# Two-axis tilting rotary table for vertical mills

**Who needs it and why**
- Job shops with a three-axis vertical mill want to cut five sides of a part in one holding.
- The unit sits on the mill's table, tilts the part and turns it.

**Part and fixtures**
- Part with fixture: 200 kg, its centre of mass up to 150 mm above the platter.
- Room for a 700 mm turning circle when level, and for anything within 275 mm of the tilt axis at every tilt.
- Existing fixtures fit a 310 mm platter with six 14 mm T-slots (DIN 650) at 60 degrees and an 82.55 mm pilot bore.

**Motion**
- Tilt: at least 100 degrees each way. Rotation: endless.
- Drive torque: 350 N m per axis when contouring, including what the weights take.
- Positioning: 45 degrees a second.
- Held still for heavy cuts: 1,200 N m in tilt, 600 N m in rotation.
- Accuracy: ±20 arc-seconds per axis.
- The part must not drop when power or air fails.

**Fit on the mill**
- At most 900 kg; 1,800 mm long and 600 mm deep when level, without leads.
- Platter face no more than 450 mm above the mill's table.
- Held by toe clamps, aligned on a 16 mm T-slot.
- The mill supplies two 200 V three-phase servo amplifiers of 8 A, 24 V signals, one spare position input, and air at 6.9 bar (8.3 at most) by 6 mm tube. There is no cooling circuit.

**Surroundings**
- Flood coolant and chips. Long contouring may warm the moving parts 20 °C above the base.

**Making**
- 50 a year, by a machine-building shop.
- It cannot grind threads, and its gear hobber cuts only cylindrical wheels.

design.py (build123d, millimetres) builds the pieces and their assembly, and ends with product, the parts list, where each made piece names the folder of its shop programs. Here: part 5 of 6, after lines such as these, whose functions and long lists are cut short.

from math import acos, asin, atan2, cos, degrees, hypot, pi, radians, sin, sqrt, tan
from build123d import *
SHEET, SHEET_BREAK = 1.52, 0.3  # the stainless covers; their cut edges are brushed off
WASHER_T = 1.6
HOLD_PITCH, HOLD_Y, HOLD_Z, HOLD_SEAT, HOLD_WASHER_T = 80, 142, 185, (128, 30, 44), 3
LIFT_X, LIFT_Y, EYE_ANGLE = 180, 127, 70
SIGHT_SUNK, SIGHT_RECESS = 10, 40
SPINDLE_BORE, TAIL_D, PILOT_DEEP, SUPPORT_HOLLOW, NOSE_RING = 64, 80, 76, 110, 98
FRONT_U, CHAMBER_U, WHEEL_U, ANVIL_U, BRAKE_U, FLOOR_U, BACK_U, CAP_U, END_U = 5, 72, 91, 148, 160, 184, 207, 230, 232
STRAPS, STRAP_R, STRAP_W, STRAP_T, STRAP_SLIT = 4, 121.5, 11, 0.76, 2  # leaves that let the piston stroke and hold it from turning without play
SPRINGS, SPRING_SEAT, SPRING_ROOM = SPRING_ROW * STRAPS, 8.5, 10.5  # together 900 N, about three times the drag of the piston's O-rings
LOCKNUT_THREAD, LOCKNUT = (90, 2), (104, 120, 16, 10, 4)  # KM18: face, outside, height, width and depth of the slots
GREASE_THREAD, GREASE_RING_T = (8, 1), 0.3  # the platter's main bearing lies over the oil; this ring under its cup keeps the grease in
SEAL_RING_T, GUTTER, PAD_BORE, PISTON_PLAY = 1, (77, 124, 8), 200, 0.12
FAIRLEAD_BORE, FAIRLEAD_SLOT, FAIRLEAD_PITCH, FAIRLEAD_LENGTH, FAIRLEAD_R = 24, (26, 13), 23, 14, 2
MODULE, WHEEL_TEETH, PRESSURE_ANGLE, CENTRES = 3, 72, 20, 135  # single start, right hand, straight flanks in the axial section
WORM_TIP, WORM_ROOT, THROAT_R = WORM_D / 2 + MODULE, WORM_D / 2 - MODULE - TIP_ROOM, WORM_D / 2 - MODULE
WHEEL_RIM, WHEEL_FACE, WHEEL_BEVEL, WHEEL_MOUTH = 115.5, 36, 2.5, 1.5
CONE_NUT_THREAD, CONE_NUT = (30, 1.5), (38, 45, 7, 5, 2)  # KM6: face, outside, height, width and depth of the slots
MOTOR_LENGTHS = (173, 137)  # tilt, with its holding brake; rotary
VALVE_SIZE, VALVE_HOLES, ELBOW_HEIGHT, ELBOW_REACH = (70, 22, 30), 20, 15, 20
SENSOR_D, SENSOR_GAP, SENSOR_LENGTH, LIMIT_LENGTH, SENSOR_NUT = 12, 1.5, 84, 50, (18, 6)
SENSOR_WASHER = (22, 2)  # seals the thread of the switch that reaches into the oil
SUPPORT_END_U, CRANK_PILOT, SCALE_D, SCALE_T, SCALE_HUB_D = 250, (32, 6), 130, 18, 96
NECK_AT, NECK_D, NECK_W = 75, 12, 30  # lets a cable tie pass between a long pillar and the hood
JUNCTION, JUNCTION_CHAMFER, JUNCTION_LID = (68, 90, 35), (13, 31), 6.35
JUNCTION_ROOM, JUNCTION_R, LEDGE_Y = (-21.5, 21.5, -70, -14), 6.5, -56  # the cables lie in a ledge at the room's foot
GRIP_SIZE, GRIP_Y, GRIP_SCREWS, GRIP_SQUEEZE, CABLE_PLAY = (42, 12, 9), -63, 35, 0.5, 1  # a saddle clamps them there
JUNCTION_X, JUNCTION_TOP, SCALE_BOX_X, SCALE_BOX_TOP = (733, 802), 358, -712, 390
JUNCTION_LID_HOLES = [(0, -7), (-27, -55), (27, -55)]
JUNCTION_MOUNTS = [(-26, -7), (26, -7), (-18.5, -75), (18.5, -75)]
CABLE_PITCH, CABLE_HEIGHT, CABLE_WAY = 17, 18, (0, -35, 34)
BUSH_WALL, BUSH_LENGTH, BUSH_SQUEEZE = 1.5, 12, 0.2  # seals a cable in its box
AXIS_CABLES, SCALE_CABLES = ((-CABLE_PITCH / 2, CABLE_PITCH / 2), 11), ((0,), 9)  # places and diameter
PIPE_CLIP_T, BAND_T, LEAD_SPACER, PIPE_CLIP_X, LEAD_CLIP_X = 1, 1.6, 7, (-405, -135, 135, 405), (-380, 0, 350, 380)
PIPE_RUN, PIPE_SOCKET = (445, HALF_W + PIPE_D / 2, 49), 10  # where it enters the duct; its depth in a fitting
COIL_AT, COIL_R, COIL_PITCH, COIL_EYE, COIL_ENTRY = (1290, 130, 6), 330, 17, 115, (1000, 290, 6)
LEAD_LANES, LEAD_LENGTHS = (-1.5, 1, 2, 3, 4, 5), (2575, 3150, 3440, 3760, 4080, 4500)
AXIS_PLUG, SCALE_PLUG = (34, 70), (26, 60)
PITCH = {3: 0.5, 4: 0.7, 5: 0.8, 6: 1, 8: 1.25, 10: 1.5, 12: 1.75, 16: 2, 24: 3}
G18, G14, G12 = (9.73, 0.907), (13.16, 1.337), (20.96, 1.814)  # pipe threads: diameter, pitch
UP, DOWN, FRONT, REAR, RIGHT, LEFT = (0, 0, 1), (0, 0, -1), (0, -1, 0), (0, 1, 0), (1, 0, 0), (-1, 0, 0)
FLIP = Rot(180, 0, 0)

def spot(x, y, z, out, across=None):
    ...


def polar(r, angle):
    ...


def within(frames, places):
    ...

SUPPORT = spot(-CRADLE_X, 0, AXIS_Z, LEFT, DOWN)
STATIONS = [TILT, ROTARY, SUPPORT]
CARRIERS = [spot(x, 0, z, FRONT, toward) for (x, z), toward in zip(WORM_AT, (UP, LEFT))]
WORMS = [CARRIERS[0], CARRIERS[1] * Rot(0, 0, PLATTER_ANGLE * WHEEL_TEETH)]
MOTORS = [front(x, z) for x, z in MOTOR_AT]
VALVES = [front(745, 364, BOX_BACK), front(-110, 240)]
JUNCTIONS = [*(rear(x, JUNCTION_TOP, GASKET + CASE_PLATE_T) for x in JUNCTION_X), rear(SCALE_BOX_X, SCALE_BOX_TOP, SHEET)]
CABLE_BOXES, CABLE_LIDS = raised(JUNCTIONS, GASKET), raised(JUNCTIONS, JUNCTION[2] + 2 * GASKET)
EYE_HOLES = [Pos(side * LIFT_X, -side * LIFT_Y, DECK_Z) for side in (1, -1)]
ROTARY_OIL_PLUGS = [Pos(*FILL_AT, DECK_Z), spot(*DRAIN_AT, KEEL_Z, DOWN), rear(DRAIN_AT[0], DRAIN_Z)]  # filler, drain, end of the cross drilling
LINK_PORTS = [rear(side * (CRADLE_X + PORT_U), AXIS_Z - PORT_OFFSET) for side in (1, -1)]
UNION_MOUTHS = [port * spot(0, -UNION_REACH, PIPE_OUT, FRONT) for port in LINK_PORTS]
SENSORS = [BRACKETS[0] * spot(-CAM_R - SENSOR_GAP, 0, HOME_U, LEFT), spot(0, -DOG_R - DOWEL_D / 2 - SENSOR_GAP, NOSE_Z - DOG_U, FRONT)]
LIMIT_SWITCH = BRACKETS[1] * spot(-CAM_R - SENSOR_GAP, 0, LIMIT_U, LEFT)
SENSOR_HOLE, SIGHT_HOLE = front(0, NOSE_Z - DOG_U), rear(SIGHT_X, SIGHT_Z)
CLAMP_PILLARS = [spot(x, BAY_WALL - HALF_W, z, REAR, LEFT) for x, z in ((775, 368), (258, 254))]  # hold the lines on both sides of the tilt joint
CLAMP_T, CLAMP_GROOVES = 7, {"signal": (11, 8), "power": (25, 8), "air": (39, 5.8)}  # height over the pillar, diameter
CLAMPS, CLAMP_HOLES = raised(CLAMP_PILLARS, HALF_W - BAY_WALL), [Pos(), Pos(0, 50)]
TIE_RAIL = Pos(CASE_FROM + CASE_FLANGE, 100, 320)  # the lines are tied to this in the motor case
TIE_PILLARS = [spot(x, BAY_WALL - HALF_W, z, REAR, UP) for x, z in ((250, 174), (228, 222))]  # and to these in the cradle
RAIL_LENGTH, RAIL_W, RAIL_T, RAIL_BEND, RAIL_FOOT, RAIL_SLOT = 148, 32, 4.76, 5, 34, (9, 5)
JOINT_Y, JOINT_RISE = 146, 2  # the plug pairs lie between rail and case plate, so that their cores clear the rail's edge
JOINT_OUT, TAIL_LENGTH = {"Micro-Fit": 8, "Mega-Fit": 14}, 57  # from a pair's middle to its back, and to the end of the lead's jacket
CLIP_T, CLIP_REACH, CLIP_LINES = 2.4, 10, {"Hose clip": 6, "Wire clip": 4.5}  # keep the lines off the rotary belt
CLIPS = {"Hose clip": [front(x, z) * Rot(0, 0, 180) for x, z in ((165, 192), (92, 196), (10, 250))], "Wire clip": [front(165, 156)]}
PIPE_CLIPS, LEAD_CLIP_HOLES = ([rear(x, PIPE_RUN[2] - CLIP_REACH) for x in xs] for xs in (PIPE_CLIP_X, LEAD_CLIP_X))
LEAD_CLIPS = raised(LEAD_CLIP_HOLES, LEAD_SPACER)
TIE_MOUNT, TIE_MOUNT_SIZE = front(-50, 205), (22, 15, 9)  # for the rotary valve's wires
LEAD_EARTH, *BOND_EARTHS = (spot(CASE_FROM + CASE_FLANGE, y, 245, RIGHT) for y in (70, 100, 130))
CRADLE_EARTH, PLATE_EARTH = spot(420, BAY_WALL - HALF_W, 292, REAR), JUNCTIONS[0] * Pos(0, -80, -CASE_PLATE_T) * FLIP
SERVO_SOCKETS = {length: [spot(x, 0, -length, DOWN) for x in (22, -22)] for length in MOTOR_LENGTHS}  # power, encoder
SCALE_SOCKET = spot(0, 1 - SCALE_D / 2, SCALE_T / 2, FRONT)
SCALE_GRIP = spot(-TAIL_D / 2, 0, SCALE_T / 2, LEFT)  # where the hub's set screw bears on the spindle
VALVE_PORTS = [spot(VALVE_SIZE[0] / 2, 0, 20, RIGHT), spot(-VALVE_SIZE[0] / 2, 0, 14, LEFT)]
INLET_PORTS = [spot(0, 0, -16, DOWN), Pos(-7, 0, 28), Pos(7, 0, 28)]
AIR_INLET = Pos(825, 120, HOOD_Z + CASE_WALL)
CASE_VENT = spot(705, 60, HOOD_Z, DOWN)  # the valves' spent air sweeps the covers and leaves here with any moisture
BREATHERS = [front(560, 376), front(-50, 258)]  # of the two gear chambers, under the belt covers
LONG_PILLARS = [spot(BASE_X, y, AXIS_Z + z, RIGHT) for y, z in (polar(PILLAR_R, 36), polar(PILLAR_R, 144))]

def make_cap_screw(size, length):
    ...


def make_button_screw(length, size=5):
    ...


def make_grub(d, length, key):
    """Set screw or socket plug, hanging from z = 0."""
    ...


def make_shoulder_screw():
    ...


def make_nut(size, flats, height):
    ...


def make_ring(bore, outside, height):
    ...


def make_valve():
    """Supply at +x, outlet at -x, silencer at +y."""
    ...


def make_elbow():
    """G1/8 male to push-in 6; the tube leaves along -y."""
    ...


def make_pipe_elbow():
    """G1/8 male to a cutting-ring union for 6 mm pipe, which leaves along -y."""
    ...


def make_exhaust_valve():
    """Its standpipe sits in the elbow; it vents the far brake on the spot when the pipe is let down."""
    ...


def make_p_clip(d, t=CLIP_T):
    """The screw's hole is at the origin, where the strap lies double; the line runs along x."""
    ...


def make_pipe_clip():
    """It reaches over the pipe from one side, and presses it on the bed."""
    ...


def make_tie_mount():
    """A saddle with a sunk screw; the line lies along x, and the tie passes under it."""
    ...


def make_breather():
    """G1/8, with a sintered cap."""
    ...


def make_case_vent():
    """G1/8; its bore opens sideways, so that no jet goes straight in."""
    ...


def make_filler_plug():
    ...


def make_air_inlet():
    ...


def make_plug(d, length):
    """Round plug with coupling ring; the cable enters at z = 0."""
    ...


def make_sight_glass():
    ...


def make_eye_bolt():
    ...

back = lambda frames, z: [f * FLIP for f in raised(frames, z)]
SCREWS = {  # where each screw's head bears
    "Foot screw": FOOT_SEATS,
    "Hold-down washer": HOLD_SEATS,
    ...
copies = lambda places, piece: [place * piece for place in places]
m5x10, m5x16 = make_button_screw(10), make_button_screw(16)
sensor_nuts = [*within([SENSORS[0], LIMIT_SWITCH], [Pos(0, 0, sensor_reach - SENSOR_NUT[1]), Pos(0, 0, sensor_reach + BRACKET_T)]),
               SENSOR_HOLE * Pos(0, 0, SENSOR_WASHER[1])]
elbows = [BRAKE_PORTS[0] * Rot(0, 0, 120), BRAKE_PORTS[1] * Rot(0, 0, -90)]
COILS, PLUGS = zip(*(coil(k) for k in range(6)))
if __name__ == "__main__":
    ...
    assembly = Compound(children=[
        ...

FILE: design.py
        *copies(sensor_nuts, make_nut(SENSOR_D, *SENSOR_NUT)),  # Switch nut
        SENSOR_HOLE * make_ring(SENSOR_D, *SENSOR_WASHER),  # Switch washer-1
        *copies(VALVES, make_valve()),  # Brake valve
        *copies(elbows, make_elbow()),  # Air elbow
        *copies(LINK_PORTS, make_pipe_elbow()),  # Pipe elbow
        UNION_MOUTHS[1] * make_exhaust_valve(),  # Exhaust valve-1
        AIR_INLET * make_air_inlet(),  # Air inlet-1
        *copies(BREATHERS, make_breather()),  # Breather
        CASE_VENT * make_case_vent(),  # Case vent-1
        *copies(CLIPS["Hose clip"], make_p_clip(CLIP_LINES["Hose clip"])),  # Hose clip
        *copies(CLIPS["Wire clip"], make_p_clip(CLIP_LINES["Wire clip"])),  # Wire clip
        *copies(PIPE_CLIPS, make_pipe_clip()),  # Pipe clip
        *copies(LEAD_CLIPS, make_p_clip(SCALE_CABLES[1] - GRIP_SQUEEZE, BAND_T)),  # Lead clip
        *copies(LEAD_CLIP_HOLES, make_ring(5.3, 10, LEAD_SPACER)),  # Clip spacer
        TIE_MOUNT * make_tie_mount(),  # Tie mount-1
        ROTARY_OIL_PLUGS[0] * make_filler_plug(),  # Filler plug-1
        *copies(PLUGS[1:5], make_plug(*AXIS_PLUG)),  # Axis plug
        PLUGS[5] * make_plug(*SCALE_PLUG),  # Scale plug-1
        SIGHT_HOLE * Pos(0, 0, -SIGHT_SUNK) * make_sight_glass(),  # Sight glass-1
        *copies([p * Rot(0, 0, EYE_ANGLE) for p in EYE_HOLES], make_eye_bolt()),  # Eye bolt
        *copies(SCREWS["Oil plug"], make_grub(G14[0], 10, 7)),  # Oil plug
        *copies(SCREWS["Blanking screw"], make_cap_screw(12, 20)),  # Blanking screw
        *copies(SCREWS["Foot screw"], make_cap_screw(16, 120)),  # Foot screw
        *copies(SCREWS["Hold-down washer"], make_ring(17, 30, HOLD_WASHER_T)),  # Hold-down washer
        *copies(SCREWS["Hold-down screw"], make_cap_screw(16, 60)),  # Hold-down screw
        *copies(SCREWS["Nose screw"], make_cap_screw(12, 50)),  # Nose screw
        *copies(SCREWS["Wheel screw"], make_cap_screw(8, 90)),  # Wheel screw
        *copies(SCREWS["Disc screw"], make_cap_screw(8, 16)),  # Disc screw
        *copies(SCREWS["Strap washer"], make_ring(6.4, 12, WASHER_T)),  # Strap washer
        *copies(SCREWS["Strap screw"], make_button_screw(10, 6)),  # Strap screw
        *copies(SCREWS["Seal ring"], make_ring(8.5, 13.4, SEAL_RING_T)),  # Seal ring
        *copies(SCREWS["Cylinder screw"], make_cap_screw(8, 60)),  # Cylinder screw
        *copies(SCREWS["Cap screw"], make_cap_screw(6, 25)),  # Cap screw
        *copies(SCREWS["Skirt screw"], make_cap_screw(6, 25)),  # Skirt screw
        *copies(SCREWS["Carrier washer"], make_ring(6.4, 12, WASHER_T)),  # Carrier washer
        *copies(SCREWS["Carrier screw"], make_cap_screw(6, 20)),  # Carrier screw
        *copies(SCREWS["Nut lock screw"], make_grub(5, 16, 2.5)),  # Nut lock screw
        *copies(SCREWS["Motor screw"], make_cap_screw(8, 20)),  # Motor screw
        *copies(SCREWS["Plate washer"], make_ring(6.4, 12, WASHER_T)),  # Plate washer
        *copies(SCREWS["Plate screw"], make_cap_screw(6, 25)),  # Plate screw
        *copies(SCREWS["Set screw"], make_grub(5, 6, 2.5)),  # Set screw
        *copies(SCREWS["Valve screw"], make_cap_screw(3, 35)),  # Valve screw
        *copies(SCREWS["Cam screw"], make_cap_screw(4, 35)),  # Cam screw
        *copies(SCREWS["Sleeve screw"], make_cap_screw(3, 10)),  # Sleeve screw
        *copies(SCREWS["Guide screw"], make_cap_screw(3, 16)),  # Guide screw
        *copies(SCREWS["Bracket screw"], make_cap_screw(4, 8)),  # Bracket screw
        *copies(SCREWS["Scale screw"], make_cap_screw(4, 20)),  # Scale screw
        *copies(SCREWS["Crank screw"], make_cap_screw(10, 30)),  # Crank screw
        *copies(SCREWS["Pivot screw"], make_shoulder_screw()),  # Pivot screw
        *copies(SCREWS["Case screw"], make_cap_screw(8, 25)),  # Case screw
        *copies(SCREWS["Box screw"], make_cap_screw(6, 16)),  # Box screw
        *copies(SCREWS["Lid screw"], m5x16),  # Lid screw
        *copies(SCREWS["Case plate screw"], make_button_screw(12)),  # Case plate screw
        *copies(SCREWS["Hood screw"], m5x10),  # Hood screw
        *copies(SCREWS["Hood end screw"], m5x10),  # Hood end screw
        *copies(SCREWS["Balance end screw"], m5x16),  # Balance end screw
        *copies(SCREWS["Cover top screw"], make_button_screw(30)),  # Cover top screw
        *copies(SCREWS["Cover screw"], m5x16),  # Cover screw
        *copies(SCREWS["Rear plate screw"], m5x10),  # Rear plate screw
        *copies(SCREWS["Earth lock washer"], make_ring(5.3, 10, 1.8)),  # Earth lock washer
        *copies(SCREWS["Earth screw"], m5x10),  # Earth screw
        *copies(SCREWS["Bond screw"], make_button_screw(6)),  # Bond screw
        *copies(SCREWS["Clamp screw"], make_button_screw(20)),  # Clamp screw
        *copies(SCREWS["Clamp nut"], make_nut(5, 8, 4.7)),  # Clamp nut
        *copies(SCREWS["Rail screw"], m5x16),  # Rail screw
        *copies(SCREWS["Clip screw"], m5x10),  # Clip screw
        *copies(SCREWS["Pipe clip screw"], m5x10),  # Pipe clip screw
        *copies(SCREWS["Lead clip screw"], m5x16),  # Lead clip screw
        *copies(SCREWS["Duct screw"], m5x10),  # Duct screw
        *copies(SCREWS["Saddle screw"], make_cap_screw(3, 16)),  # Saddle screw
        *copies(SCREWS["Cable lid screw"], make_cap_screw(4, 10)),  # Cable lid screw
        *copies(SCREWS["Cable box screw"], make_cap_screw(4, 45)),  # Cable box screw
        *copies(back(within(JUNCTIONS[2:], [Pos(*p) for p in JUNCTION_MOUNTS]), -SHEET), make_nut(4, 7, 3.2)),  # Cable box nut
    ])

    # ------------------------------------------------------------ pieces
    IRON, STAINLESS, ALUMINIUM, CAST_ALUMINIUM = "cast iron GJL-300", "stainless steel 304", "aluminium 6061-T6", "aluminium A356"
    GREY, BLACK, BRUSHED = "#66788a paint", "#26262b paint", "stainless steel"
    MADE = {
        (IRON, GREY): ["Base", "Drive housing", "Support housing", "Cradle"],
        (IRON, "cast iron"): ["Brake cylinder", "Worm carrier"],
        ("alloy steel 42CrMo4", "steel"): ["Platter", "Spindle", "Support spindle", "Brake hub", "Brake anvil"],
        ("alloy steel 42CrMo4", "blackened steel"): ["Anchor post"],
        ("steel C45", "steel"): ["Skirt ring", "Brake piston", "Worm nut", "Motor pulley", "Pulley flange", "Home cam", "Inner spacer", "Outer spacer",
                                 "Thrust ring"],
        ("steel C45", "blackened steel"): ["Balance crank", "Motor plate", "Seat ring"],
        ("nitriding steel 31CrMoV9", "steel"): ["Worm"],
        ("bronze CuAl10", "bronze"): ["Worm wheel"],
        ("spring steel", "blackened steel"): ["Brake disc", "Strap plate"],
        (ALUMINIUM, "aluminium"): ["Seal cap", "Worm pulley", "Cable box", "Scale box", "Cable box lid", "Cable saddle", "Scale saddle"],
        (ALUMINIUM, BLACK): ["Belt box", "Box lid", "Balance end"],
        (CAST_ALUMINIUM, BLACK): ["Belt cover", "Motor case"],
        ("mild steel S235", BLACK): ["Case plate"],
        (STAINLESS, BRUSHED): ["Drive hood", "Support hood", "Support panel", "Motor hood", "Motor hood end", "Balance hood", "Balance floor", "Balance side",
                               "Rear plate", "Duct", "Switch bracket", "Tie rail", "Brake pipe", "Disc shim", "Wheel shim", "Foot shim"],
        ("stainless steel 303", BRUSHED): ["Long pillar", "Short pillar", "Clamp pillar", "Bore sleeve"],
        ("acetal (POM)", "black plastic"): ["Cable clamp", "Cable guide"],
        ("rubber NBR", "black rubber"): ["Cover gasket", "Rear gasket", "Box gasket", "Box back gasket", "Case gasket", "Housing gasket", "Cable box gasket"],
    }
    STANDARD = {
        "Blanking screw": "ISO4762 M12x20", "Foot screw": "ISO4762 M16x120", "Nose screw": "ISO4762 M12x50", "Wheel screw": "ISO4762 M8x90",
        "Disc screw": "ISO4762 M8x16", "Cylinder screw": "ISO4762 M8x60", "Cap screw": "ISO4762 M6x25", "Skirt screw": "ISO4762 M6x25",
        "Carrier screw": "ISO4762 M6x20", "Motor screw": "ISO4762 M8x20", "Plate washer": "ISO7089 M6", "Plate screw": "ISO4762 M6x25",
        "Set screw": "ISO4026 M5x6", "Valve screw": "ISO4762 M3x35", "Cam screw": "ISO4762 M4x35", "Bracket screw": "ISO4762 M4x8",
        "Scale screw": "ISO4762 M4x20", "Crank screw": "ISO4762 M10x30", "Case screw": "ISO4762 M8x25", "Box screw": "ISO4762 M6x16",
        "Cable lid screw": "ISO4762 M4x10", "Carrier washer": "ISO7089 M6", "Nut lock screw": "ISO4026 M5x16", "Guide screw": "ISO4762 M3x16",
        "Hold-down screw": "ISO4762 M16x60", "Hold-down washer": "ISO7089 M16", "Strap screw": "ISO7380 M6x10", "Strap washer": "ISO7089 M6",
    }
    BRIGHT = {
        "Lid screw": "ISO7380 M5x16", "Case plate screw": "ISO7380 M5x12", "Hood screw": "ISO7380 M5x10", "Hood end screw": "ISO7380 M5x10",
        "Balance end screw": "ISO7380 M5x16", "Cover top screw": "ISO7380 M5x30", "Cover screw": "ISO7380 M5x16", "Rear plate screw": "ISO7380 M5x10",
        "Duct screw": "ISO7380 M5x10", "Clip screw": "ISO7380 M5x10", "Cable box screw": "ISO4762 M4x45", "Cable box nut": "ISO4032 M4",
        "Switch nut": "ISO4035 M12x1", "Earth screw": "ISO7380 M5x10", "Clamp screw": "ISO7380 M5x20", "Foot dowel": "ISO2338 12x50",
        "Home dog": "ISO2338 12x50", "Rail screw": "ISO7380 M5x16", "Sleeve screw": "ISO4762 M3x10", "Clamp nut": "ISO4032 M5",
        "Saddle screw": "ISO4762 M3x16", "Pipe clip screw": "ISO7380 M5x10", "Lead clip screw": "ISO7380 M5x16", "Bond screw": "ISO7380 M5x6",
    }
    thread = lambda male, d, pitch, z0, z1: {"male": male, "d": d, "pitch": pitch, "from": [0, 0, z0], "to": [0, 0, z1]}
    unit = lambda name, grams, finish="steel", material="steel", **more: {"bought": name, "grams": grams, "finish": finish, "material": material, **more}
    rubber = lambda name, grams, grade="FKM": unit(name, grams, "black rubber", f"rubber {grade}")
    SERVO = "AC servo motor 130 mm flange, 200 V 850 W, 5.4 N m at 1500 rpm, 3000 rpm at most, with encoder and thermal protector"
    BRAKED_SERVO = f"{SERVO}, and spring-applied holding brake 24 V 10 W, 19 N m"
    SERVOS = {1: ["Braked servo case-1", "Braked servo shaft-1"], 2: ["Servo case-1", "Servo shaft-1"]}
    # At 90 degrees the gas spring pushes 2,600 N on an arm of 79 mm, against the cradle's 350 N m; the 145 N m that are left offset a tall workpiece.
    # It is hung in empty and charged in place, and is let down by its valve before a pivot screw is undone.
    STRUT_NAME = "gas spring 20/40, 150 stroke, 2360 N, with spherical eyes and side valve for charging and release"
    SCALE_NAME = "hollow-shaft angle encoder 80 bore, 5 V, with own bearings, centring collar and stator coupling for 0.3 axial and 0.2 radial travel"
    SUPPORT_ROLLERS, TAIL_ROLLERS = "cylindrical roller bearing NU1926, 130x180x24", "cylindrical roller bearing NU1918, 90x125x18"
    NEEDLES = "needle roller bearing NKI 17/20, 17x29x20"
    pieces = {name: {"folder": name.lower().replace(" ", "_"), "material": material, "finish": finish} for (material, finish), names in MADE.items()
              for name in names}
    pieces["Strap plate"]["flexible"] = True
    pieces |= {name: {"bought": size, "finish": "blackened steel"} for name, size in STANDARD.items()}
    pieces |= {name: {"bought": size, "finish": "stainless steel"} for name, size in BRIGHT.items()}
    pieces |= {
        "Main bearing cone": unit("taper roller bearing 32926, 130x180x32", 1600), "Main bearing cup": unit("taper roller bearing 32926, 130x180x32", 800),
        "Rear bearing cone": unit("taper roller bearing 32918, 90x125x23", 550), "Rear bearing cup": unit("taper roller bearing 32918, 90x125x23", 280),
        "Worm bearing cone": unit("taper roller bearing 320/32 X, 32x58x17", 125), "Worm bearing cup": unit("taper roller bearing 320/32 X, 32x58x17", 65),
        "Needle bearing inner": unit(NEEDLES, 18), "Needle bearing outer": unit(NEEDLES, 36),
        "Support bearing inner": unit(SUPPORT_ROLLERS, 520), "Support bearing outer": unit(SUPPORT_ROLLERS, 1280),
        "Tail bearing inner": unit(TAIL_ROLLERS, 190), "Tail bearing outer": unit(TAIL_ROLLERS, 470),
        "Shaft circlip": unit("wire circlip SW 130, 4x2.5", 32, "blackened steel", "spring steel", flexible=True),
        "Bore circlip": unit("wire circlip SB 180, 5x2.5", 54, "blackened steel", "spring steel", flexible=True),
        "Nose O-ring": rubber("O-ring 95x3", 2.7, "NBR"), "Sleeve O-ring": rubber("O-ring 62x2", 0.8, "NBR"),
        "Locknut": unit("shaft nut KM18, M90x2", 550, threads=[thread(False, *LOCKNUT_THREAD, 0, LOCKNUT[2])]),
        "Worm locknut": unit("shaft nut KM6, M30x1.5", 40, threads=[thread(False, *CONE_NUT_THREAD, 0, CONE_NUT[2])]),
        "Nose seal": rubber("shaft seal DIN 3760 160x190x15", 130), "Tail seal": rubber("shaft seal DIN 3760 80x100x7", 30),
        "V-ring": rubber("V-ring seal VL-300", 38, "NBR"), "Grommet": rubber("cable grommet 28 x 34 x 40, for 5 mm plate", 4, "NBR"),
        "Scale grommet": rubber("cable grommet 28 x 34 x 40, for 1.5 mm sheet", 3, "NBR"),
        "Platter seal": rubber("shaft seal DIN 3760 220x250x15", 180), "Worm seal": rubber("shaft seal DIN 3760 28x40x7", 8),
        "Hub seal": rubber("shaft seal DIN 3760 130x160x12", 95), "Spigot O-ring": rubber("O-ring 245x2", 3, "NBR"), "Hub O-ring": rubber("O-ring 85x2", 1.1, "NBR"),
        "Gallery O-ring": rubber("O-ring 295x3", 8, "NBR"), "Outer O-ring": rubber("O-ring 250x3", 7, "NBR"),
        "Inner O-ring": rubber("O-ring 145x3", 4, "NBR"), "Carrier O-ring": rubber("O-ring 65x3", 2, "NBR"),

        "Nut O-ring": rubber("O-ring 54x2", 0.7, "NBR"), "Cap O-ring": rubber("O-ring 125x2", 1.6, "NBR"), "Skirt O-ring": rubber("O-ring 234x2", 3, "NBR"),
        "Cable bush": rubber("cable bush 11 x 14.4 x 12", 1, "NBR"), "Scale bush": rubber("cable bush 9 x 12.4 x 12", 0.8, "NBR"),
        "Hood seal": unit("half-round closed-cell NBR foam strip 10x5, self-adhesive", 2, "black rubber", "foam"),
        "Seal ring": unit("bonded sealing washer 8.5x13.4x1, steel with NBR lip", 0.5, "zinc steel"),
        "Grease ring": unit("sheet-steel grease retaining ring for bearing 32926, clamped outside", 30, "zinc steel"),
        "Grease nipple": unit("grease nipple DIN 71412 A M8x1", 5, "zinc steel", threads=[thread(True, *GREASE_THREAD, 0, -5.5)]),
        "Return spring": unit("compression spring 1.2x8x13.5, 15 N/mm", 2),
        "Stop pin": unit("hardened dowel pin ISO 8734 20x50", 122), "Wheel dowel": unit("hardened dowel pin ISO 8734 12x60", 53),
        "Pull dowel": unit("hardened dowel pin ISO 8735 12x50, with M6 drawing thread and air flat", 41),
        "Diamond foot pin": unit("hardened dowel pin ISO 8734 12 m6 x 50, one end ground to a diamond 11.96x21", 38),
        "Diamond pull pin": unit("hardened dowel pin ISO 8735 12 m6 x 50 with air flat, its end with the M6 drawing thread ground to a diamond 11.96x30", 32),
        "Stop buffer": rubber("polyurethane buffer sleeve 20x32x20, 90 Shore A", 12, "PU"),
        "Braked servo case": unit(BRAKED_SERVO, 7240, "black paint"), "Braked servo shaft": unit(BRAKED_SERVO, 260),
        "Servo case": unit(SERVO, 5240, "black paint"), "Servo shaft": unit(SERVO, 260),
        "Belt": rubber("timing belt 650-5M-15, high-power grade", 40, "CR"),
        "Worm key": unit("parallel key DIN 6885 A 8x7x22", 9), "Motor key": unit("parallel key DIN 6885 A 6x6x25", 7),
        "Gas spring tube": unit(STRUT_NAME, 1050, "black paint"), "Gas spring rod": unit(STRUT_NAME, 580, "chrome"),
        "Scale body": unit(SCALE_NAME, 450, "aluminium", "aluminium"), "Scale hub": unit(SCALE_NAME, 300),
        "Home switch": unit("inductive sensor M12x1, 24 V, PNP, 4 mm", 35, "nickel", "brass", threads=[thread(True, 12, 1, 0, SENSOR_LENGTH - 4)]),
        "Limit switch": unit("short inductive sensor M12x1, 24 V, two-wire, 4 mm", 25, "nickel", "brass", threads=[thread(True, 12, 1, 0, LIMIT_LENGTH - 4)]),
        "Switch washer": unit("thread-sealing washer 12x22x2, steel with NBR", 4, "zinc steel"),
        "Brake valve": unit("3/2 solenoid valve 24 V 2 W, 10 bar, push-in 6, with silencer", 110, "aluminium", "aluminium"),
        "Air elbow": unit("push-in elbow G1/8 to 6", 18, "nickel", "brass", threads=[thread(True, *G18, 0, -6)]),
        "Pipe elbow": unit("cutting-ring stud elbow DIN 2353, G1/8 to 6", 45, "zinc steel", threads=[thread(True, *G18, 0, -6)]),
        "Exhaust valve": unit("in-line quick exhaust valve for 6 mm pipe, 10 bar", 70, "aluminium", "aluminium"),
        "Hose clip": unit("P-clip 6", 1, "black plastic", "PA6"), "Wire clip": unit("P-clip 4.5", 1, "black plastic", "PA6"),
        "Pipe clip": unit("pipe clip DIN 72571 1x6", 2, BRUSHED, STAINLESS), "Lead clip": unit("stainless P-clip 9, plastic-coated", 4, "black plastic", STAINLESS),
        "Clip spacer": unit("spacer sleeve 5.3x10x7", 3, BRUSHED, STAINLESS),
        "Tie mount": unit("cable tie saddle for M5", 2, "black plastic", "PA6"),
        "Breather": unit("gearbox breather G1/8, shut below 0.3 bar", 12, "brass", "brass", threads=[thread(True, *G18, 0, -6)]),
        "Case vent": unit("open drain and vent plug G1/8, 4 mm cross bore", 10, "brass", "brass", threads=[thread(True, *G18, 0, -6)]),
        "Filler plug": unit("screw plug G1/4 with captive seal", 18, "zinc steel", threads=[thread(True, *G14, 0, -12)]),
        "Air inlet": unit("push-in bulkhead Y for 6 mm tube, G1/4", 35, "nickel", "brass", threads=[thread(True, *G14, 0, -8)]),
        "Axis plug": unit("round plug M23", 110, "nickel", "zinc"), "Scale plug": unit("round plug M17", 60, "nickel", "zinc"),
        "Sight glass": unit("oil sight glass G1/2", 30, "#3a2410 plastic", "brass", threads=[thread(True, *G12, 0, -10)]),
        "Oil plug": unit("socket pipe plug DIN 906 G1/4", 8, "blackened steel", threads=[thread(True, *G14, 0, -10)]),
        "Earth lock washer": unit("serrated lock washer DIN 6798 A 5.3", 0.4),
        "Eye bolt": unit("eye bolt M12, grade 8, 1000 kg", 180, "blackened steel", threads=[thread(True, 12, 1.75, 0, -20.5)]),
        "Pivot screw": unit("shoulder screw 20x16, M16x18", 140, "blackened steel", threads=[thread(True, 16, 2, 0, -18)]),
    }
    pieces["Scale hub"]["threads"] = [{"male": False, "d": 5, "pitch": PITCH[5], "from": (SCALE_GRIP * Pos(0, 0, (SCALE_HUB_D - TAIL_D) / 2)).position,
                                       "to": SCALE_GRIP.position}]

    # ------------------------------------------------------------ order of assembly; station 1 tilts, 2 rotates, 3 supports
    def each(name, count, k=1):
        """The k-th set of so many copies."""
        return [f"{name}-{count * (k - 1) + i + 1}" for i in range(count)]

    def out_of(place, sign=1):
        return [round(sign * v, 6) for v in place.z_axis.direction]

    def put(names, way, travel):
        return {"put": [names] if isinstance(names, str) else names, "from": way, "travel": travel}

    def group(name, steps, way, travel):
        return [{"group": name, "steps": steps}, put(f"@{name}", way, travel)]

    def fasten(name, travel, count=None, k=1):
        """A step for each way that these screws come from."""
        ways = {}
        for copy in each(name, count or len(SCREWS[name]), k):
            ways.setdefault(tuple(out_of(SCREWS[name][int(copy.rpartition("-")[2]) - 1])), []).append(copy)
        return [put(names, way, travel) for way, names in ways.items()]

    def stretch(*names):  # O-rings and grommets are stretched or folded into their seats
        return {"put": list(names), "in_place": "opened"}

    def worm_steps(k):
        shaft = [{"put": [f"Worm-{k}"]}, put(f"Needle bearing inner-{k}", REAR, 25), put(f"Thrust ring-{k}", FRONT, 105),
                 *(put([f"Worm bearing cone-{n}", f"Worm bearing cup-{n}"], FRONT, 100) for n in (2 * k - 1, 2 * k)), put(f"Worm locknut-{k}", FRONT, 65)]
        carrier = [{"put": [f"Worm carrier-{k}"]}, put(f"Needle bearing outer-{k}", REAR, 30), *group(f"worm {k}", shaft, FRONT, 265),
                   *group(f"nut {k}", [{"put": [f"Worm nut-{k}"]}, stretch(f"Nut O-ring-{k}")], FRONT, 65), *fasten("Nut lock screw", 25, 1, k),
                   put(f"Worm seal-{k}", FRONT, 55), stretch(f"Carrier O-ring-{k}")]
        return [*group(f"carrier {k}", carrier, FRONT, 275), *fasten("Carrier washer", 10, 4, k), *fasten("Carrier screw", 30, 4, k)]

    def spindle_steps(k):
        nose, tail = out_of(STATIONS[k - 1], -1), out_of(STATIONS[k - 1])
        anvil = [{"put": [f"Brake anvil-{k}"]}, stretch(f"Spigot O-ring-{k}"), put(f"Hub seal-{k}", nose, 20)]
        if k < 3:  # the cone is pressed on at the bench; the wheel passes the worm off centre and is pushed into mesh; then the spindle goes through it
            aside = CARRIERS[k - 1].x_axis.direction * (WHEEL_RIM + WORM_TIP - CENTRES + 1.5)
            spindle = [{"put": [f"Spindle-{k}"]}, put(f"Main bearing cone-{k}", tail, 210), put(f"Wheel shim-{k}", tail, 170)]
            steps = [*[put("Grease ring-1", nose, 70)] * (k == 2), put(f"Main bearing cup-{k}", nose, 70),
                     {"put": [f"Worm wheel-{k}"], "path": [aside, Vector(tail) * 165]}, *group(f"spindle {k}", spindle, nose, 260), put(f"Nose seal-{k}", nose, 30),
                     put(each("Wheel dowel", 2, k), tail, 175), stretch(f"Hub O-ring-{k}"), put(f"Brake hub-{k}", tail, 135),
                     *fasten("Seal ring", 30, 8, k + 3), *fasten("Wheel screw", 110, 8, k), stretch(f"Nose O-ring-{k}")]
            rear_bearing = [put([f"Rear bearing cone-{k}", f"Rear bearing cup-{k}"], tail, 80)]
        else:
            # The spindle is screwed to its cheek, and the cradle is propped true to the base. The housing goes over it, and is shimmed, dowelled and screwed down.
            # Only then is the disc's shim chosen, from the depth between anvil and spindle shoulder.
            spindle = [{"put": ["Support spindle-1"]}, put("Support bearing inner-1", tail, 225), put("Shaft circlip-1", tail, 200)]
            housing = [{"put": ["Support housing-1"]}, put("Support bearing outer-1", nose, 70), put("Bore circlip-1", nose, 45), put("Nose seal-3", nose, 30),
                       put("V-ring-2", nose, 20), put("Grease nipple-2", FRONT, 25)]
            steps = [*group("spindle 3", spindle, tail, 20), *fasten("Nose screw", 110, 6, 3), *group("support end", housing, tail, 270),
                     put("Foot shim-1", REAR, 230), put("Foot shim-2", FRONT, 100),
                     *({"put": [pin], "path": [[0, 0, 52], [0, 150 * side, 0]]} for pin, side in (("Pull dowel-1", 1), ("Diamond pull pin-1", -1))),
                     *({"put": each(name, 2, n), "path": [[0, 0, lift], [0, 150 * side, 0]]}
                       for name, lift in (("Hold-down washer", 5), ("Hold-down screw", 62)) for n, side in ((1, 1), (2, -1)))]
            rear_bearing = [put(["Inner spacer-1", "Outer spacer-1"], tail, 100), put(["Tail bearing inner-1", "Tail bearing outer-1"], tail, 80)]
        if k == 2:
            steps.append(put("Home dog-1", tail, 130))
        piston = [{"put": [f"Brake piston-{k}"]}, stretch(f"Outer O-ring-{k}", f"Inner O-ring-{k}"), *fasten("Strap washer", 10, STRAPS, k),
                  put(f"Strap plate-{k}", nose, 10), *fasten("Strap screw", 20, STRAPS, k)]
        cylinder = [{"put": [f"Brake cylinder-{k}"]}, stretch(*each("Gallery O-ring", 2, k)), *group(f"piston {k}", piston, nose, 35)]
        return [*steps, *group(f"anvil {k}", anvil, tail, 120), put(f"Disc shim-{k}", tail, 100), put(f"Brake disc-{k}", tail, 100),
                *fasten("Disc screw", 30, 8, k), put(each("Return spring", SPRINGS, k), tail, 60), *group(f"cylinder {k}", cylinder, tail, 100),
                *fasten("Seal ring", 20, 8, k), *fasten("Cylinder screw", 80, 8, k), *rear_bearing, put(f"Locknut-{k}", tail, 60),
                *group(f"cap {k}", [{"put": [f"Seal cap-{k}"]}, put(f"Tail seal-{k}", tail, 15), stretch(f"Cap O-ring-{k}")], tail, 55),
                *fasten("Cap screw", 40, 6, k)]

    def drive_steps(k):
        across = lambda place: [round(v, 6) for v in place.x_axis.direction]
        pulley = [{"put": [f"Motor pulley-{k}"]}, put(f"Pulley flange-{2 * k - 1}", REAR, 10), put(f"Pulley flange-{2 * k}", FRONT, 20)]
        motor = [{"put": SERVOS[k]}, put(f"Motor plate-{k}", FRONT, 65), *fasten("Motor screw", 30, 4, k),
                 put(f"Motor key-{k}", across(MOTORS[k - 1]), 10), *group(f"pulley {k}", pulley, FRONT, 55), *fasten("Set screw", 12, 1, k + 2)]
        return [put(f"Worm key-{k}", across(WORMS[k - 1]), 10), put(f"Worm pulley-{k}", FRONT, 40), *fasten("Set screw", 15, 1, k),
                *group(f"motor {k}", motor, FRONT, 220), *fasten("Plate washer", 10, 3, k), *fasten("Plate screw", 30, 3, k),
                {"put": [f"Belt-{k}"], "in_place": "wound"},  # slipped on with the motor slid in; the plate's screws are tightened after it
                put(f"Brake valve-{k}", FRONT, 70), *fasten("Valve screw", 45, 2, k), put(f"Air elbow-{k}", FRONT, 30)]

    def clamp_steps(k):
        return [put(f"Clamp pillar-{k}", REAR, 30), *(put(half, REAR, 20) for half in each("Cable clamp", 2, k)), *fasten("Clamp screw", 35, 2, k),
                {"put": [f"Clamp nut-{k}"], "path": [[0, -15, 0], [25, 0, 0], [0, 0, 210] if k == 1 else [0, 210, 0]]},
                *fasten("Earth lock washer", 10, 1, k), *fasten("Earth screw", 15, 1, k)]

    def switch_steps(k, switch, way):
        return [put(f"Switch bracket-{k}", RIGHT, 50), *fasten("Bracket screw", 45, 2, k), put(f"Switch nut-{2 * k - 1}", RIGHT, 40), put(switch, way, 45),
                put(f"Switch nut-{2 * k}", way, 45)]

    SADDLES = [*each("Cable saddle", 2), "Scale saddle-1"]

    def junction_steps(k, box):
        bushes = each("Cable bush", 2, k) if k < 3 else "Scale bush-1"
        return [put(f"Cable box gasket-{k}", REAR, 10), put(box, REAR, 30), put(bushes, DOWN, 30), put(SADDLES[k - 1], REAR, 25),
                *fasten("Saddle screw", 30, 2, k), put(f"Cable box gasket-{k + 3}", REAR, 10), put(f"Cable box lid-{k}", REAR, 20),
                *fasten("Cable box screw", 55, len(JUNCTION_MOUNTS), k), *fasten("Cable lid screw", 20, len(JUNCTION_LID_HOLES), k)]

    drive_end = [{"put": ["Drive housing-1"]}, *worm_steps(1), *spindle_steps(1), *fasten("Oil plug", 20, 2, 1), put("V-ring-1", LEFT, 20),
                 put("Cable guide-1", LEFT, 45), *fasten("Guide screw", 50),
                 put("Home cam-1", RIGHT, 20), *fasten("Cam screw", 45), *switch_steps(1, "Home switch-1", UP), *switch_steps(2, "Limit switch-1", REAR)]
    # the angle encoder's hub is locked last, when spindle and housing have their places for good
    support_end = [*spindle_steps(3), put(["Scale body-1", "Scale hub-1"], LEFT, 35), *fasten("Scale screw", 30),
                   *fasten("Set screw", 30, 1, 5), put("Balance crank-1", LEFT, 20), *fasten("Crank screw", 45)]
    balance_hood = [{"put": ["Balance hood-1"]}, put("Balance floor-1", DOWN, 30), put("Balance side-1", RIGHT, 20), stretch("Scale grommet-1"),
                    *junction_steps(3, "Scale box-1"), put(each("Cable box nut", len(JUNCTION_MOUNTS)), FRONT, 15)]
    case_plate = [{"put": ["Case plate-1"]}, stretch(*each("Grommet", 2)), *fasten("Earth lock washer", 10, 1, 5), *fasten("Bond screw", 15)]
    order = [
        {"put": ["Cradle-1"]}, *worm_steps(2), *spindle_steps(2), *fasten("Oil plug", 20, 2, 2), put("Filler plug-1", UP, 20), put("Sight glass-1", REAR, 30),
        put("Grease nipple-1", FRONT, 15), put("Stop pin-1", RIGHT, 35), put("Stop buffer-1", RIGHT, 30),
        *clamp_steps(2), put(each("Clamp pillar", 2, 2), REAR, 30), put([*each("Hose clip", 3), "Wire clip-1", "Tie mount-1"], FRONT, 20), *fasten("Clip screw", 20),
        put("Breather-2", FRONT, 15), put("Home switch-2", FRONT, 70), put("Switch washer-1", FRONT, 20), put("Switch nut-5", FRONT, 20), *drive_steps(2),
        stretch("Skirt O-ring-1"), *group("skirt", [{"put": ["Skirt ring-1"]}, put("Platter seal-1", UP, 30)], UP, 30), *fasten("Skirt screw", 45),
        *group("sleeve", [{"put": ["Bore sleeve-1"]}, stretch("Sleeve O-ring-1")], UP, 265), *fasten("Sleeve screw", 70),
        put("Platter-1", UP, 40), *fasten("Nose screw", 75, 6, 2), put(each("Eye bolt", 2), UP, 30),
        put(each("Seat ring", 6, 1), LEFT, 50), put(each("Seat ring", 6, 2), RIGHT, 50), *group("drive end", drive_end, RIGHT, 30), *fasten("Nose screw", 110, 6, 1),
        put("Base-1", DOWN, 120), *fasten("Foot screw", 190), put(["Foot dowel-1", "Diamond foot pin-1"], DOWN, 185), *support_end,
        put("Housing gasket-1", RIGHT, 80), put("Motor case-1", RIGHT, 80), *fasten("Case screw", 35), *clamp_steps(1), put("Air inlet-1", UP, 30),
        *fasten("Earth lock washer", 10, 2, 2), *fasten("Earth screw", 15, 2, 2),
        {"put": ["Tie rail-1"], "path": [[0, 0, 35], [0, 25, 0], [0, 0, 60]]}, *fasten("Rail screw", 40), put("Case vent-1", DOWN, 15),
        put(each("Long pillar", 2), RIGHT, 20), put("Breather-1", FRONT, 15),
        put("Box back gasket-1", FRONT, 60), put("Belt box-1", FRONT, 60), *fasten("Box screw", 25), *drive_steps(1),
        put("Support panel-1", REAR, 20), put("Drive hood-1", UP, 420), put("Support hood-1", UP, 420), *fasten("Hood screw", 15),
        *fasten("Blanking screw", 30), put(each("Pipe elbow", 2), REAR, 20), put("Exhaust valve-1", DOWN, 15),
        {"put": ["Brake pipe-1"], "path": [[0, 0, -PIPE_SOCKET - 2], [0, 140, 0]]}, put(each("Pipe clip", len(PIPE_CLIPS)), REAR, 20), *fasten("Pipe clip screw", 15),
        put("Case gasket-1", REAR, 10), *group("case plate", case_plate, REAR, 20), *fasten("Case plate screw", 20), *junction_steps(1, "Cable box-1"),
        *junction_steps(2, "Cable box-2"), put(each("Short pillar", 4), LEFT, 20), put("Anchor post-1", LEFT, 45), *group("balance hood", balance_hood, LEFT, 110),
        put(["Gas spring tube-1", "Gas spring rod-1"], LEFT, 100), *fasten("Pivot screw", 40), put("Balance end-1", LEFT, 20), *fasten("Balance end screw", 25),
        *(put(each(name, len(LEAD_CLIPS)), REAR, 20) for name in ("Clip spacer", "Lead clip")), *fasten("Lead clip screw", 25),
        put("Duct-1", REAR, 30), *fasten("Duct screw", 15),
        put("Hood seal-1", FRONT, 90), put("Hood seal-2", REAR, 60),
        {"group": "motor hood", "steps": [{"put": ["Motor hood-1"]}, put("Motor hood end-1", RIGHT, 20)]}, {"put": ["@motor hood"], "path": [[3, 0, 0], [0, 0, 220]]},
        *fasten("Hood end screw", 15), put("Box gasket-1", FRONT, 10), put("Box lid-1", FRONT, 20), *fasten("Lid screw", 25),
        put("Cover gasket-1", FRONT, 70), put("Belt cover-1", FRONT, 70), *fasten("Cover top screw", 70), *fasten("Cover screw", 60),
        put("Rear gasket-1", REAR, 10), put("Rear plate-1", REAR, 20), *fasten("Rear plate screw", 15), put([*each("Axis plug", 4), "Scale plug-1"], UP, 50),
    ]

    # ------------------------------------------------------------ what moves as one
    def turning(k):
        """With the spindle of station k."""
        geared = [f"Spindle-{k}", f"Worm wheel-{k}", f"Brake hub-{k}", f"Hub O-ring-{k}", *each("Seal ring", 8, k + 3), *each("Wheel screw", 8, k),
                  f"Main bearing cone-{k}", f"Rear bearing cone-{k}", f"Nose O-ring-{k}", f"Wheel shim-{k}", *each("Wheel dowel", 2, k)]
        floating = ["Support spindle-1", "Support bearing inner-1", "Shaft circlip-1", "Inner spacer-1", "Tail bearing inner-1"]
        return [*(geared if k < 3 else floating), f"Disc shim-{k}", f"Brake disc-{k}", *each("Disc screw", 8, k), f"Locknut-{k}", *each("Nose screw", 6, k)]

    worm_body = lambda k: [f"Worm-{k}", f"Worm pulley-{k}", f"Worm key-{k}", f"Set screw-{k}", *each("Worm bearing cone", 2, k), f"Worm locknut-{k}",
                           f"Needle bearing inner-{k}"]
    rotor_body = lambda k: [SERVOS[k][1], f"Motor pulley-{k}", f"Motor key-{k}", f"Set screw-{k + 2}", *each("Pulley flange", 2, k)]
    piston_body = lambda k: [f"Brake piston-{k}", f"Outer O-ring-{k}", f"Inner O-ring-{k}", *each("Strap washer", STRAPS, k), *each("Strap screw", STRAPS, k)]
    IN_CRADLE = {"Main bearing cup": 1, "Rear bearing cup": 1, "Nose seal": 1, "Tail seal": 1, "Brake anvil": 1, "Brake cylinder": 1, "Seal cap": 1,
                 "Gallery O-ring": 2, "Strap plate": 1, "Return spring": SPRINGS, "Cylinder screw": 8, "Cap screw": 6, "Worm carrier": 1, "Worm nut": 1,
                 "Worm bearing cup": 2, "Worm seal": 1, "Carrier O-ring": 1, "Carrier screw": 4, "Motor plate": 1, "Motor screw": 4,
                 "Plate washer": 3, "Plate screw": 3, "Belt": 1, "Brake valve": 1, "Valve screw": 2, "Air elbow": 1, "Home switch": 1, "Clamp pillar": 1,
                 "Cable clamp": 2, "Clamp screw": 2, "Earth lock washer": 1, "Earth screw": 1, "Nut O-ring": 1, "Cap O-ring": 1, "Seal ring": 8, "Carrier washer": 4,
                 "Nut lock screw": 1, "Hub seal": 1, "Spigot O-ring": 1, "Clamp nut": 1, "Thrust ring": 1, "Needle bearing outer": 1}
    every = lambda *names: [copy for name in names for copy in each(name, len(SCREWS[name]))]
    HOUSINGS = ["Drive housing-1", "Cradle-1", "Support housing-1"]
    BRAKES = {"drive brake": (1, "frame"), "rotary brake": (2, "cradle"), "support brake": (3, "frame")}

    # ------------------------------------------------------------ wiring and air inside the covers
    # The mill's control stands apart and supplies everything; its stop button and door interlock cut the amplifiers.
    #   200 V three-phase, 6.9 A: an amplifier for each servo, by that axis's power cable
    #   24 V, 0.4 A: lifts the tilt servo's holding brake while its amplifier is on, by the tilt power cable
    #   5 V, 0.2 A: each servo's encoder, and the thermal protector that trips its amplifier, by that axis's signal cable; the angle encoder, by the scale cable
    #   24 V, 0.1 A: each home switch and the tilt limit switch (inputs) and each brake valve (an output), by that axis's signal cable
    #   air at 6.9 bar: the inlet under the motor case, then both valves; the brake pipe joins the two tilt brakes
    def end(copy, by, place, **more):
        return {"on": copy, "by": by, "at": place.position, "out": out_of(place), "row": place.x_axis.direction, **more}

    def tube(name, after, a, b, *via, holds=None):
        return {"name": name, "after": after, "ends": {"a": a, "b": b}, "holds": holds or {}, "runs": [["a", *via, "b"]],
                "cables": [{"kind": "white PU hose 6x4", "d": 6, "from": "a", "to": "b"}]}

    def trail(k, *via):
        """Free length and way of the k-th lead: from its last hold along the floor and round the coil."""
        r = COIL_AT[1] + COIL_R - COIL_ENTRY[1] + LEAD_LANES[k] * COIL_PITCH
        bend = [Vector(COIL_ENTRY) + Vector(*polar(r, a), lift) for a, lift in ((180, 25), (150, 0), (120, 0), (90, 0))]
        return [LEAD_LENGTHS[k], *via, *bend, *COILS[k]]

    def named(name, cores):
        return [(f"{name.split()[0].upper()}_{net}", *rest) for net, *rest in cores]

    POWER_CODES = {"Tilt power": "code A", "Rotary power": "code B"}  # neither plug enters the other's socket

    def lead(name, k, box, side, cable, ends, holds, runs, way=()):
        """The k-th cable of the coil, from its plug to a box. There the jacket ends and the screen is clamped; its own cores and drain wire go on."""
        kind, d, plug_kind, size, cores = cable
        plug, holder = (f"Axis plug-{k}", each("Cable bush", 2, box)[side > 0]) if box < 3 else ("Scale plug-1", "Scale bush-1")
        entry = lambda y: (CABLE_BOXES[box - 1] * Pos(side * CABLE_PITCH / 2, y, CABLE_HEIGHT)).position
        strip, grip, bush = LEDGE_Y + 7, GRIP_Y - 5, BUSH_LENGTH / 2 - JUNCTION[1]
        nets = [(net, pin, str(n), f"joint.{n}" if "joint" in ends else to, colour, amps) for n, (net, pin, to, colour, amps) in enumerate(named(name, cores), 1)]
        return {"name": f"{name} lead", "after": SADDLES[box - 1] if box < 3 else "@balance hood",
                "ends": {"plug": end(plug, plug_kind, PLUGS[k] * FLIP, drawn=plug, keyed=POWER_CODES.get(name, f"label: {name}")), "strip": {"by": "strip", "at": entry(strip), "along": UP},
                         **{key: inner | {"fitted_in_place": True} for key, inner in ends.items()}},  # made up once the cable is through its bush
                "holds": {"grip": {"by": SADDLES[box - 1], "at": entry(grip), "along": UP}, "box": {"by": holder, "at": entry(bush), "along": UP}, **holds},
                "runs": [["strip", strip - grip, "grip", grip - bush, "box", *(way or trail(k, entry(-130))), "plug"], *runs],
                "cables": [{"kind": kind, "d": d, "from": "plug", "to": "strip", "cores": [[net, pin, n, colour, amps] for net, pin, n, _, colour, amps in nets]}],
                "wires": [[net, f"strip.{n}", to, f"{size} {colour} flex", amps] for net, _, n, to, colour, amps in nets]
                + [[net, to, "unit.PE", f"{size} {colour} flex", amps] for net, _, _, to, colour, amps in nets if to == "earth.1"]}

    def joint(box, side, by, out, mates):
        """Half of a plug pair behind a cable box. With the pairs parted, the box comes off with its leads, and the cradle's lines draw out of the spindle."""
        x, _, z = rail_tie(box, side)["rail"]["at"]
        return {"joint": {"by": by, "at": [x, JOINT_Y, z + JOINT_RISE], "out": out, "row": UP, "mates": f"{mates}.joint"}}

    def jointed(name, k, box, side, cable, by, inner, ends, holds, runs, bonds=()):
        """A lead that ends in a plug pair, and the harness that goes on from it: a screened cable to the servo, and wires to the rest."""
        size, cores, out = cable[3], list(enumerate(named(name, cable[4]), 1)), JOINT_OUT[by.split()[0]]
        tail = {"via": ["strip", TAIL_LENGTH - out, "joint"], "cover": "twisted"}
        return [lead(name, k, box, side, cable, joint(box, side, by, REAR, name), {}, [tail]),
                {"name": name, "after": "Air elbow-1", "ends": joint(box, side, by, FRONT, f"{name} lead") | ends, "holds": holds | rail_tie(box, side),
                 "runs": [["joint", JOINT_Y - out - TIE_RAIL.position.Y, "rail"], *runs],
                 "cables": [{"kind": inner[0], "d": inner[1], "from": "joint", "to": "unit",
                             "cores": [[net, str(n), to[5:], colour, amps] for n, (net, _, to, colour, amps) in cores if to.startswith("unit.")]}],
                 "wires": [*([net, f"joint.{n}", to, f"{size} {colour} flex", amps] for n, (net, _, to, colour, amps) in cores if not to.startswith("unit.")), *bonds]}]

    # a core: net, contact of the lead's plug, where it ends, colour, amps; each two signal cores in turn are a twisted pair
    # every screen runs from the shell of the lead's plug to the shell of the unit's; a power plug's shell is one with its earth contact
    SCREEN, POWER_SCREEN = ("SCREEN", "shell", "unit.shell", "clear drain", 0), ("PE", "PE", "unit.PE", "clear drain", 0)
    SERIAL = [("5V", "1", "unit.1", "red", 0.2), ("0V", "2", "unit.2", "black", 0.2), ("D+", "3", "unit.3", "green", 0.02), ("D-", "4", "unit.4", "yellow", 0.02)]
    # the switches' M8 sockets follow IEC 60947-5-2: supply on 1, return on 3, output on 4
    SIGNALS = [*SERIAL, ("HEAT", "5", "unit.5", "pink", 0.01), ("HOME", "6", "switch.4", "white", 0.01), ("24V", "7", "switch.1", "brown", 0.02),
               ("COM", "8", "switch.3", "blue", 0.02), ("BRAKE", "9", "valve.1", "orange", 0.1), ("RETURN", "10", "valve.2", "violet", 0.1)]
    # M23 servo insert 5+PE, with the contacts 1, 2, earth, 4, 5, 6; the earth contact leads
    PHASES = [("U", "1", "unit.1", "brown", 6.9), ("V", "2", "unit.2", "black", 6.9), ("W", "6", "unit.3", "grey", 6.9)]
    ROTARY_POWER = ("4x1.5 screened cable", 11, "M23 6", "1.5 mm2", [*PHASES, ("PE", "PE", "unit.PE", "green-yellow", 0), POWER_SCREEN])
    TILT_POWER = ("6x1.5 screened cable", 11, "M23 6", "1.5 mm2",
                  [*PHASES, ("PE", "PE", "earth.1", "green-yellow", 0), ("HOLD+", "4", "unit.4", "red", 0.4), ("HOLD-", "5", "unit.5", "white", 0.4), POWER_SCREEN])
    TILT_SIGNAL = ("grey 6x2x0.25 twisted screened cable", 11, "M23 17", "0.25 mm2",
                   [*SIGNALS, ("FEED", "11", "limit.1", "tan", 0.01), ("LIMIT", "12", "limit.4", "grey", 0.01), SCREEN])
    ROTARY_SIGNAL = ("grey 5x2x0.25 twisted screened cable", 11, "M23 12", "0.25 mm2", [*SIGNALS, SCREEN])
    SCALE = ("2x2x0.25 twisted screened cable", 9, "M17 8", "0.25 mm2", [*SERIAL, SCREEN])
    MOTOR_CABLE, ENCODER_CABLE = ("4x1.5 screened robot cable", 8.5), ("3x2x0.25 twisted screened robot cable", 4.8)
    bond = lambda a, b: ["TILT_PE", f"{a}.1", f"{b}.1", "1.5 mm2 green-yellow flex", 0]
    lug = lambda copy, hole, out: end(copy, "ring M5", hole, out=out, row=out_of(hole))
    servo_end = lambda k, n, by: end(SERVOS[k][0], by, MOTORS[k - 1] * SERVO_SOCKETS[MOTOR_LENGTHS[k - 1]][n] * Pos(0, 0, 10))
    tilt_ends = {"unit": servo_end(1, 0, "M17 6"), "earth": lug("Motor case-1", LEAD_EARTH, UP)}
    cradle_bond = {"case": lug("Motor case-1", BOND_EARTHS[0], UP), "earth": lug("Cradle-1", CRADLE_EARTH, DOWN)}
    signal_ends = lambda k: {"unit": servo_end(k, 1, "M12 8"),
                             "switch": end(f"Home switch-{k}", "M8 4", SENSORS[k - 1] * Pos(0, 0, SENSOR_LENGTH), exit=(REAR, RIGHT)[k - 1],
                                           row=(RIGHT, UP)[k - 1]),
                             "valve": end(f"Brake valve-{k}", "JST XH 2", VALVES[k - 1] * Pos(-22, 0, VALVE_SIZE[2]))}
    limit_end = {"limit": end("Limit switch-1", "M8 4", LIMIT_SWITCH * Pos(0, 0, LIMIT_LENGTH), exit=RIGHT, row=UP, keyed="label: limit")}
    scale_ends = {"unit": end("Scale body-1", "M12 8", SUPPORT * Pos(0, 0, CAP_U) * SCALE_SOCKET * Pos(0, 0, 10))}
    elbow_end = lambda k: end(f"Air elbow-{k}", "fitting", elbows[k - 1] * spot(0, -ELBOW_REACH, ELBOW_HEIGHT, FRONT))
    valve_end = lambda k, port: end(f"Brake valve-{k}", "fitting", VALVES[k - 1] * VALVE_PORTS[port] * Pos(0, 0, 8))
    inlet_end = lambda port: end("Air inlet-1", "fitting", AIR_INLET * INLET_PORTS[port])
    clamps = lambda line: {name: {"by": f"Cable clamp-{k}", "at": (clamp * Pos(0, CLAMP_GROOVES[line][0])).position, "along": LEFT}
                           for name, k, clamp in zip(("fixed", "swung"), (1, 3), CLAMPS)}
    TILT_WAY = ((640, 394, 17), (510, 394, FAIRLEAD_PITCH), (475, 393, FAIRLEAD_PITCH), (440, 378, 17), (405, 345, 15), (365, 304, 15), (320, 283, 14))
    through = lambda row: [(x, 0, z + row * pitch) for x, z, pitch in TILT_WAY]  # spindle, guide and cable way; the lines take the tilt as twist
    clip = lambda name, k=1: {"by": f"{name}-{k}", "at": (CLIPS[name][k - 1] * Pos(0, CLIP_REACH, (CLIP_LINES[name] + CLIP_T) / 2)).position, "along": LEFT}
    tie = lambda copy, place, offset, along: {"tie": copy, "at": place.position + offset, "along": along}
    rail_tie = lambda box, side: {"rail": tie("Tie rail-1", TIE_RAIL, (JUNCTION_X[box - 1] - side * CABLE_PITCH / 2 - TIE_RAIL.position.X, 0, 4), FRONT)}
    bay_ties = lambda x, z: {name: tie(f"Clamp pillar-{k + 3}", TIE_PILLARS[k], (x, y, z), FRONT) for k, (name, y) in enumerate((("bay", 50), ("turn", 115)))}
    duct_clips = {f"clip{k}": {"by": f"Lead clip-{k}", "at": (place * Pos(0, CLIP_REACH, (SCALE_CABLES[1] - GRIP_SQUEEZE + BAND_T) / 2)).position, "along": RIGHT}
                  for k, place in enumerate(LEAD_CLIPS, 1)}
    duct_run = ["clip1", *(step for k in range(1, len(LEAD_CLIPS)) for step in (LEAD_CLIP_X[k] - LEAD_CLIP_X[k - 1], f"clip{k + 1}"))]
    tilt_holds = {"post": tie("Clamp pillar-1", CLAMP_PILLARS[0], (0, 128, -9), FRONT),
                  "hood": tie("Long pillar-1", LONG_PILLARS[0], (NECK_AT, -7, -4), LEFT), "fork": {"at": [775, 95, 378], "along": UP}}
    rotary_holds = clamps("signal") | bay_ties(-9.5, -3) | {
        "under": tie("Tie rail-1", TIE_RAIL, (86, 0, -RAIL_T - 1.5), RIGHT),
        "clip": clip("Wire clip"), "fork": {"at": [85, -194, 184], "along": LEFT}, "saddle": tie("Tie mount-1", TIE_MOUNT, (0, -10.5, 0), LEFT)}
    braid = lambda *via: {"via": via, "cover": "braid"}
    harnesses = [
        # a sleeve of tinned copper braid carries the tilt power lead's screen on to the servo's plug
        lead("Tilt power", 3, 1, -1, TILT_POWER, tilt_ends, rail_tie(1, -1), [
            {"via": ["strip", 111, (742, 165, 326), "rail", 112, (744, 78, 322), "unit"], "cover": "copper braid"},
            ["rail", 125, (735, 70, 320), (700, 60, 305), "earth"]]),
        *jointed("Tilt signal", 4, 1, 1, TILT_SIGNAL, "Micro-Fit 2x7", ENCODER_CABLE, signal_ends(1) | limit_end, tilt_holds, [
            ["rail", 135, (716, 62, 305), "unit"], braid("rail", 110, (752, 72, 338), "fork"), ["fork", 92, (770, 115, 400), "limit"],
            braid("fork", 140, (782, 106, 448), "hood", 148, (715, 88, 508), "switch"),
            ["rail", 146, (748, 40, 342), "post", 305, (818, -165, 354), (805, -215, 348), (750, -226, 358), "valve"]]),
        *jointed("Rotary power", 1, 2, -1, ROTARY_POWER, "Mega-Fit 2x3", MOTOR_CABLE, {"unit": servo_end(2, 0, "M17 4")}, clamps("power"), [
            ["rail", 165, (817, 66, 336), (829, 42, 353), (815, 9, 383), "fixed", 556, *through(0), "swung", 345, (204, 55, 274), (275, 122, 255), (352, 70, 237), "unit"]]),
        *jointed("Rotary signal", 2, 2, 1, ROTARY_SIGNAL, "Micro-Fit 2x6", ENCODER_CABLE, signal_ends(2) | cradle_bond, rotary_holds, [
            braid("rail", 145, (812, 40, 352), "fixed"), braid("fixed", 552, *through(-1), "swung"),
            ["swung", 255, (222, 35, 258), (260, 90, 232), (310, 70, 235), "unit"],
            braid("swung", 88, "turn", 95, "bay", 145, (228, -165, 168), (195, -176, 166), "clip"), braid("clip", 90, "fork"),
            ["fork", 90, (55, -197, 198), (30, -197, 213), "switch"], ["fork", 145, (10, -184, 196), "saddle", 115, (-100, -212, 220), "valve"],
            ["case", 118, (705, 100, 292), "under", 148, (806, 50, 332), "fixed"], ["swung", 540, (230, 50, 285), (395, 70, 285), (424, 10, 235), (424, -120, 238), "earth"]],
            [bond("case", "earth")]),
        {"name": "Plate bond", "after": "@case plate", "ends": {"case": lug("Motor case-1", BOND_EARTHS[1], DOWN), "plate": lug("Case plate-1", PLATE_EARTH, DOWN)},
         "runs": [["case", 190, (705, 135, 185), "plate"]], "wires": [bond("case", "plate")]},
        lead("Scale", 5, 3, 0, SCALE, scale_ends, duct_clips, [{"via": ["strip", 102, (-710, 165, 362), (-702, 142, 384), "unit"], "cover": "copper braid"}],
             [536, (-711, 197, 272), (-700, 232, 220), (-672, 258, 168), (-626, 260, 122), (-565, 232, 78), (-490, 190, 46), *duct_run,
              *trail(5, (560, 185, 56), (640, 190, 105), (700, 200, 135), (742, 220, 95))]),
        tube("Air supply", "Cable box-1", inlet_end(0), {"by": "open", "at": PLUGS[0].position, "out": out_of(PLUGS[0], -1)}, *trail(0, (830, 150, 75))),
        tube("Tilt air", "Air elbow-1", inlet_end(2), valve_end(1, 0), 440, (836, 90, 290), (836, -40, 352), (824, -160, 363)),
        tube("Tilt brake air", "Air elbow-1", valve_end(1, 1), elbow_end(1), 55),
        tube("Rotary air", "Air elbow-1", inlet_end(1), valve_end(2, 0), 310, (826, 70, 285), (836, 0, 378), "fixed", 560, *through(1), "swung",
             108, "turn", 97, "bay", 140, (232, -162, 179), (200, -176, 181), "clip1", 74, "clip2", 108, (60, -172, 202),
             (42, -172, 228), "clip3", 82, holds=clamps("air") | bay_ties(-8.5, 6.5) | {f"clip{k}": clip("Hose clip", k) for k in (1, 2, 3)}),
        tube("Rotary brake air", "Air elbow-2", valve_end(2, 1), elbow_end(2), 320, (-195, -181, 205), (-150, -181, 170)),
    ]

    product = {
        "name": "Two-axis trunnion rotary table, 310 mm",
        "yearly": 50,
        "pieces": pieces,
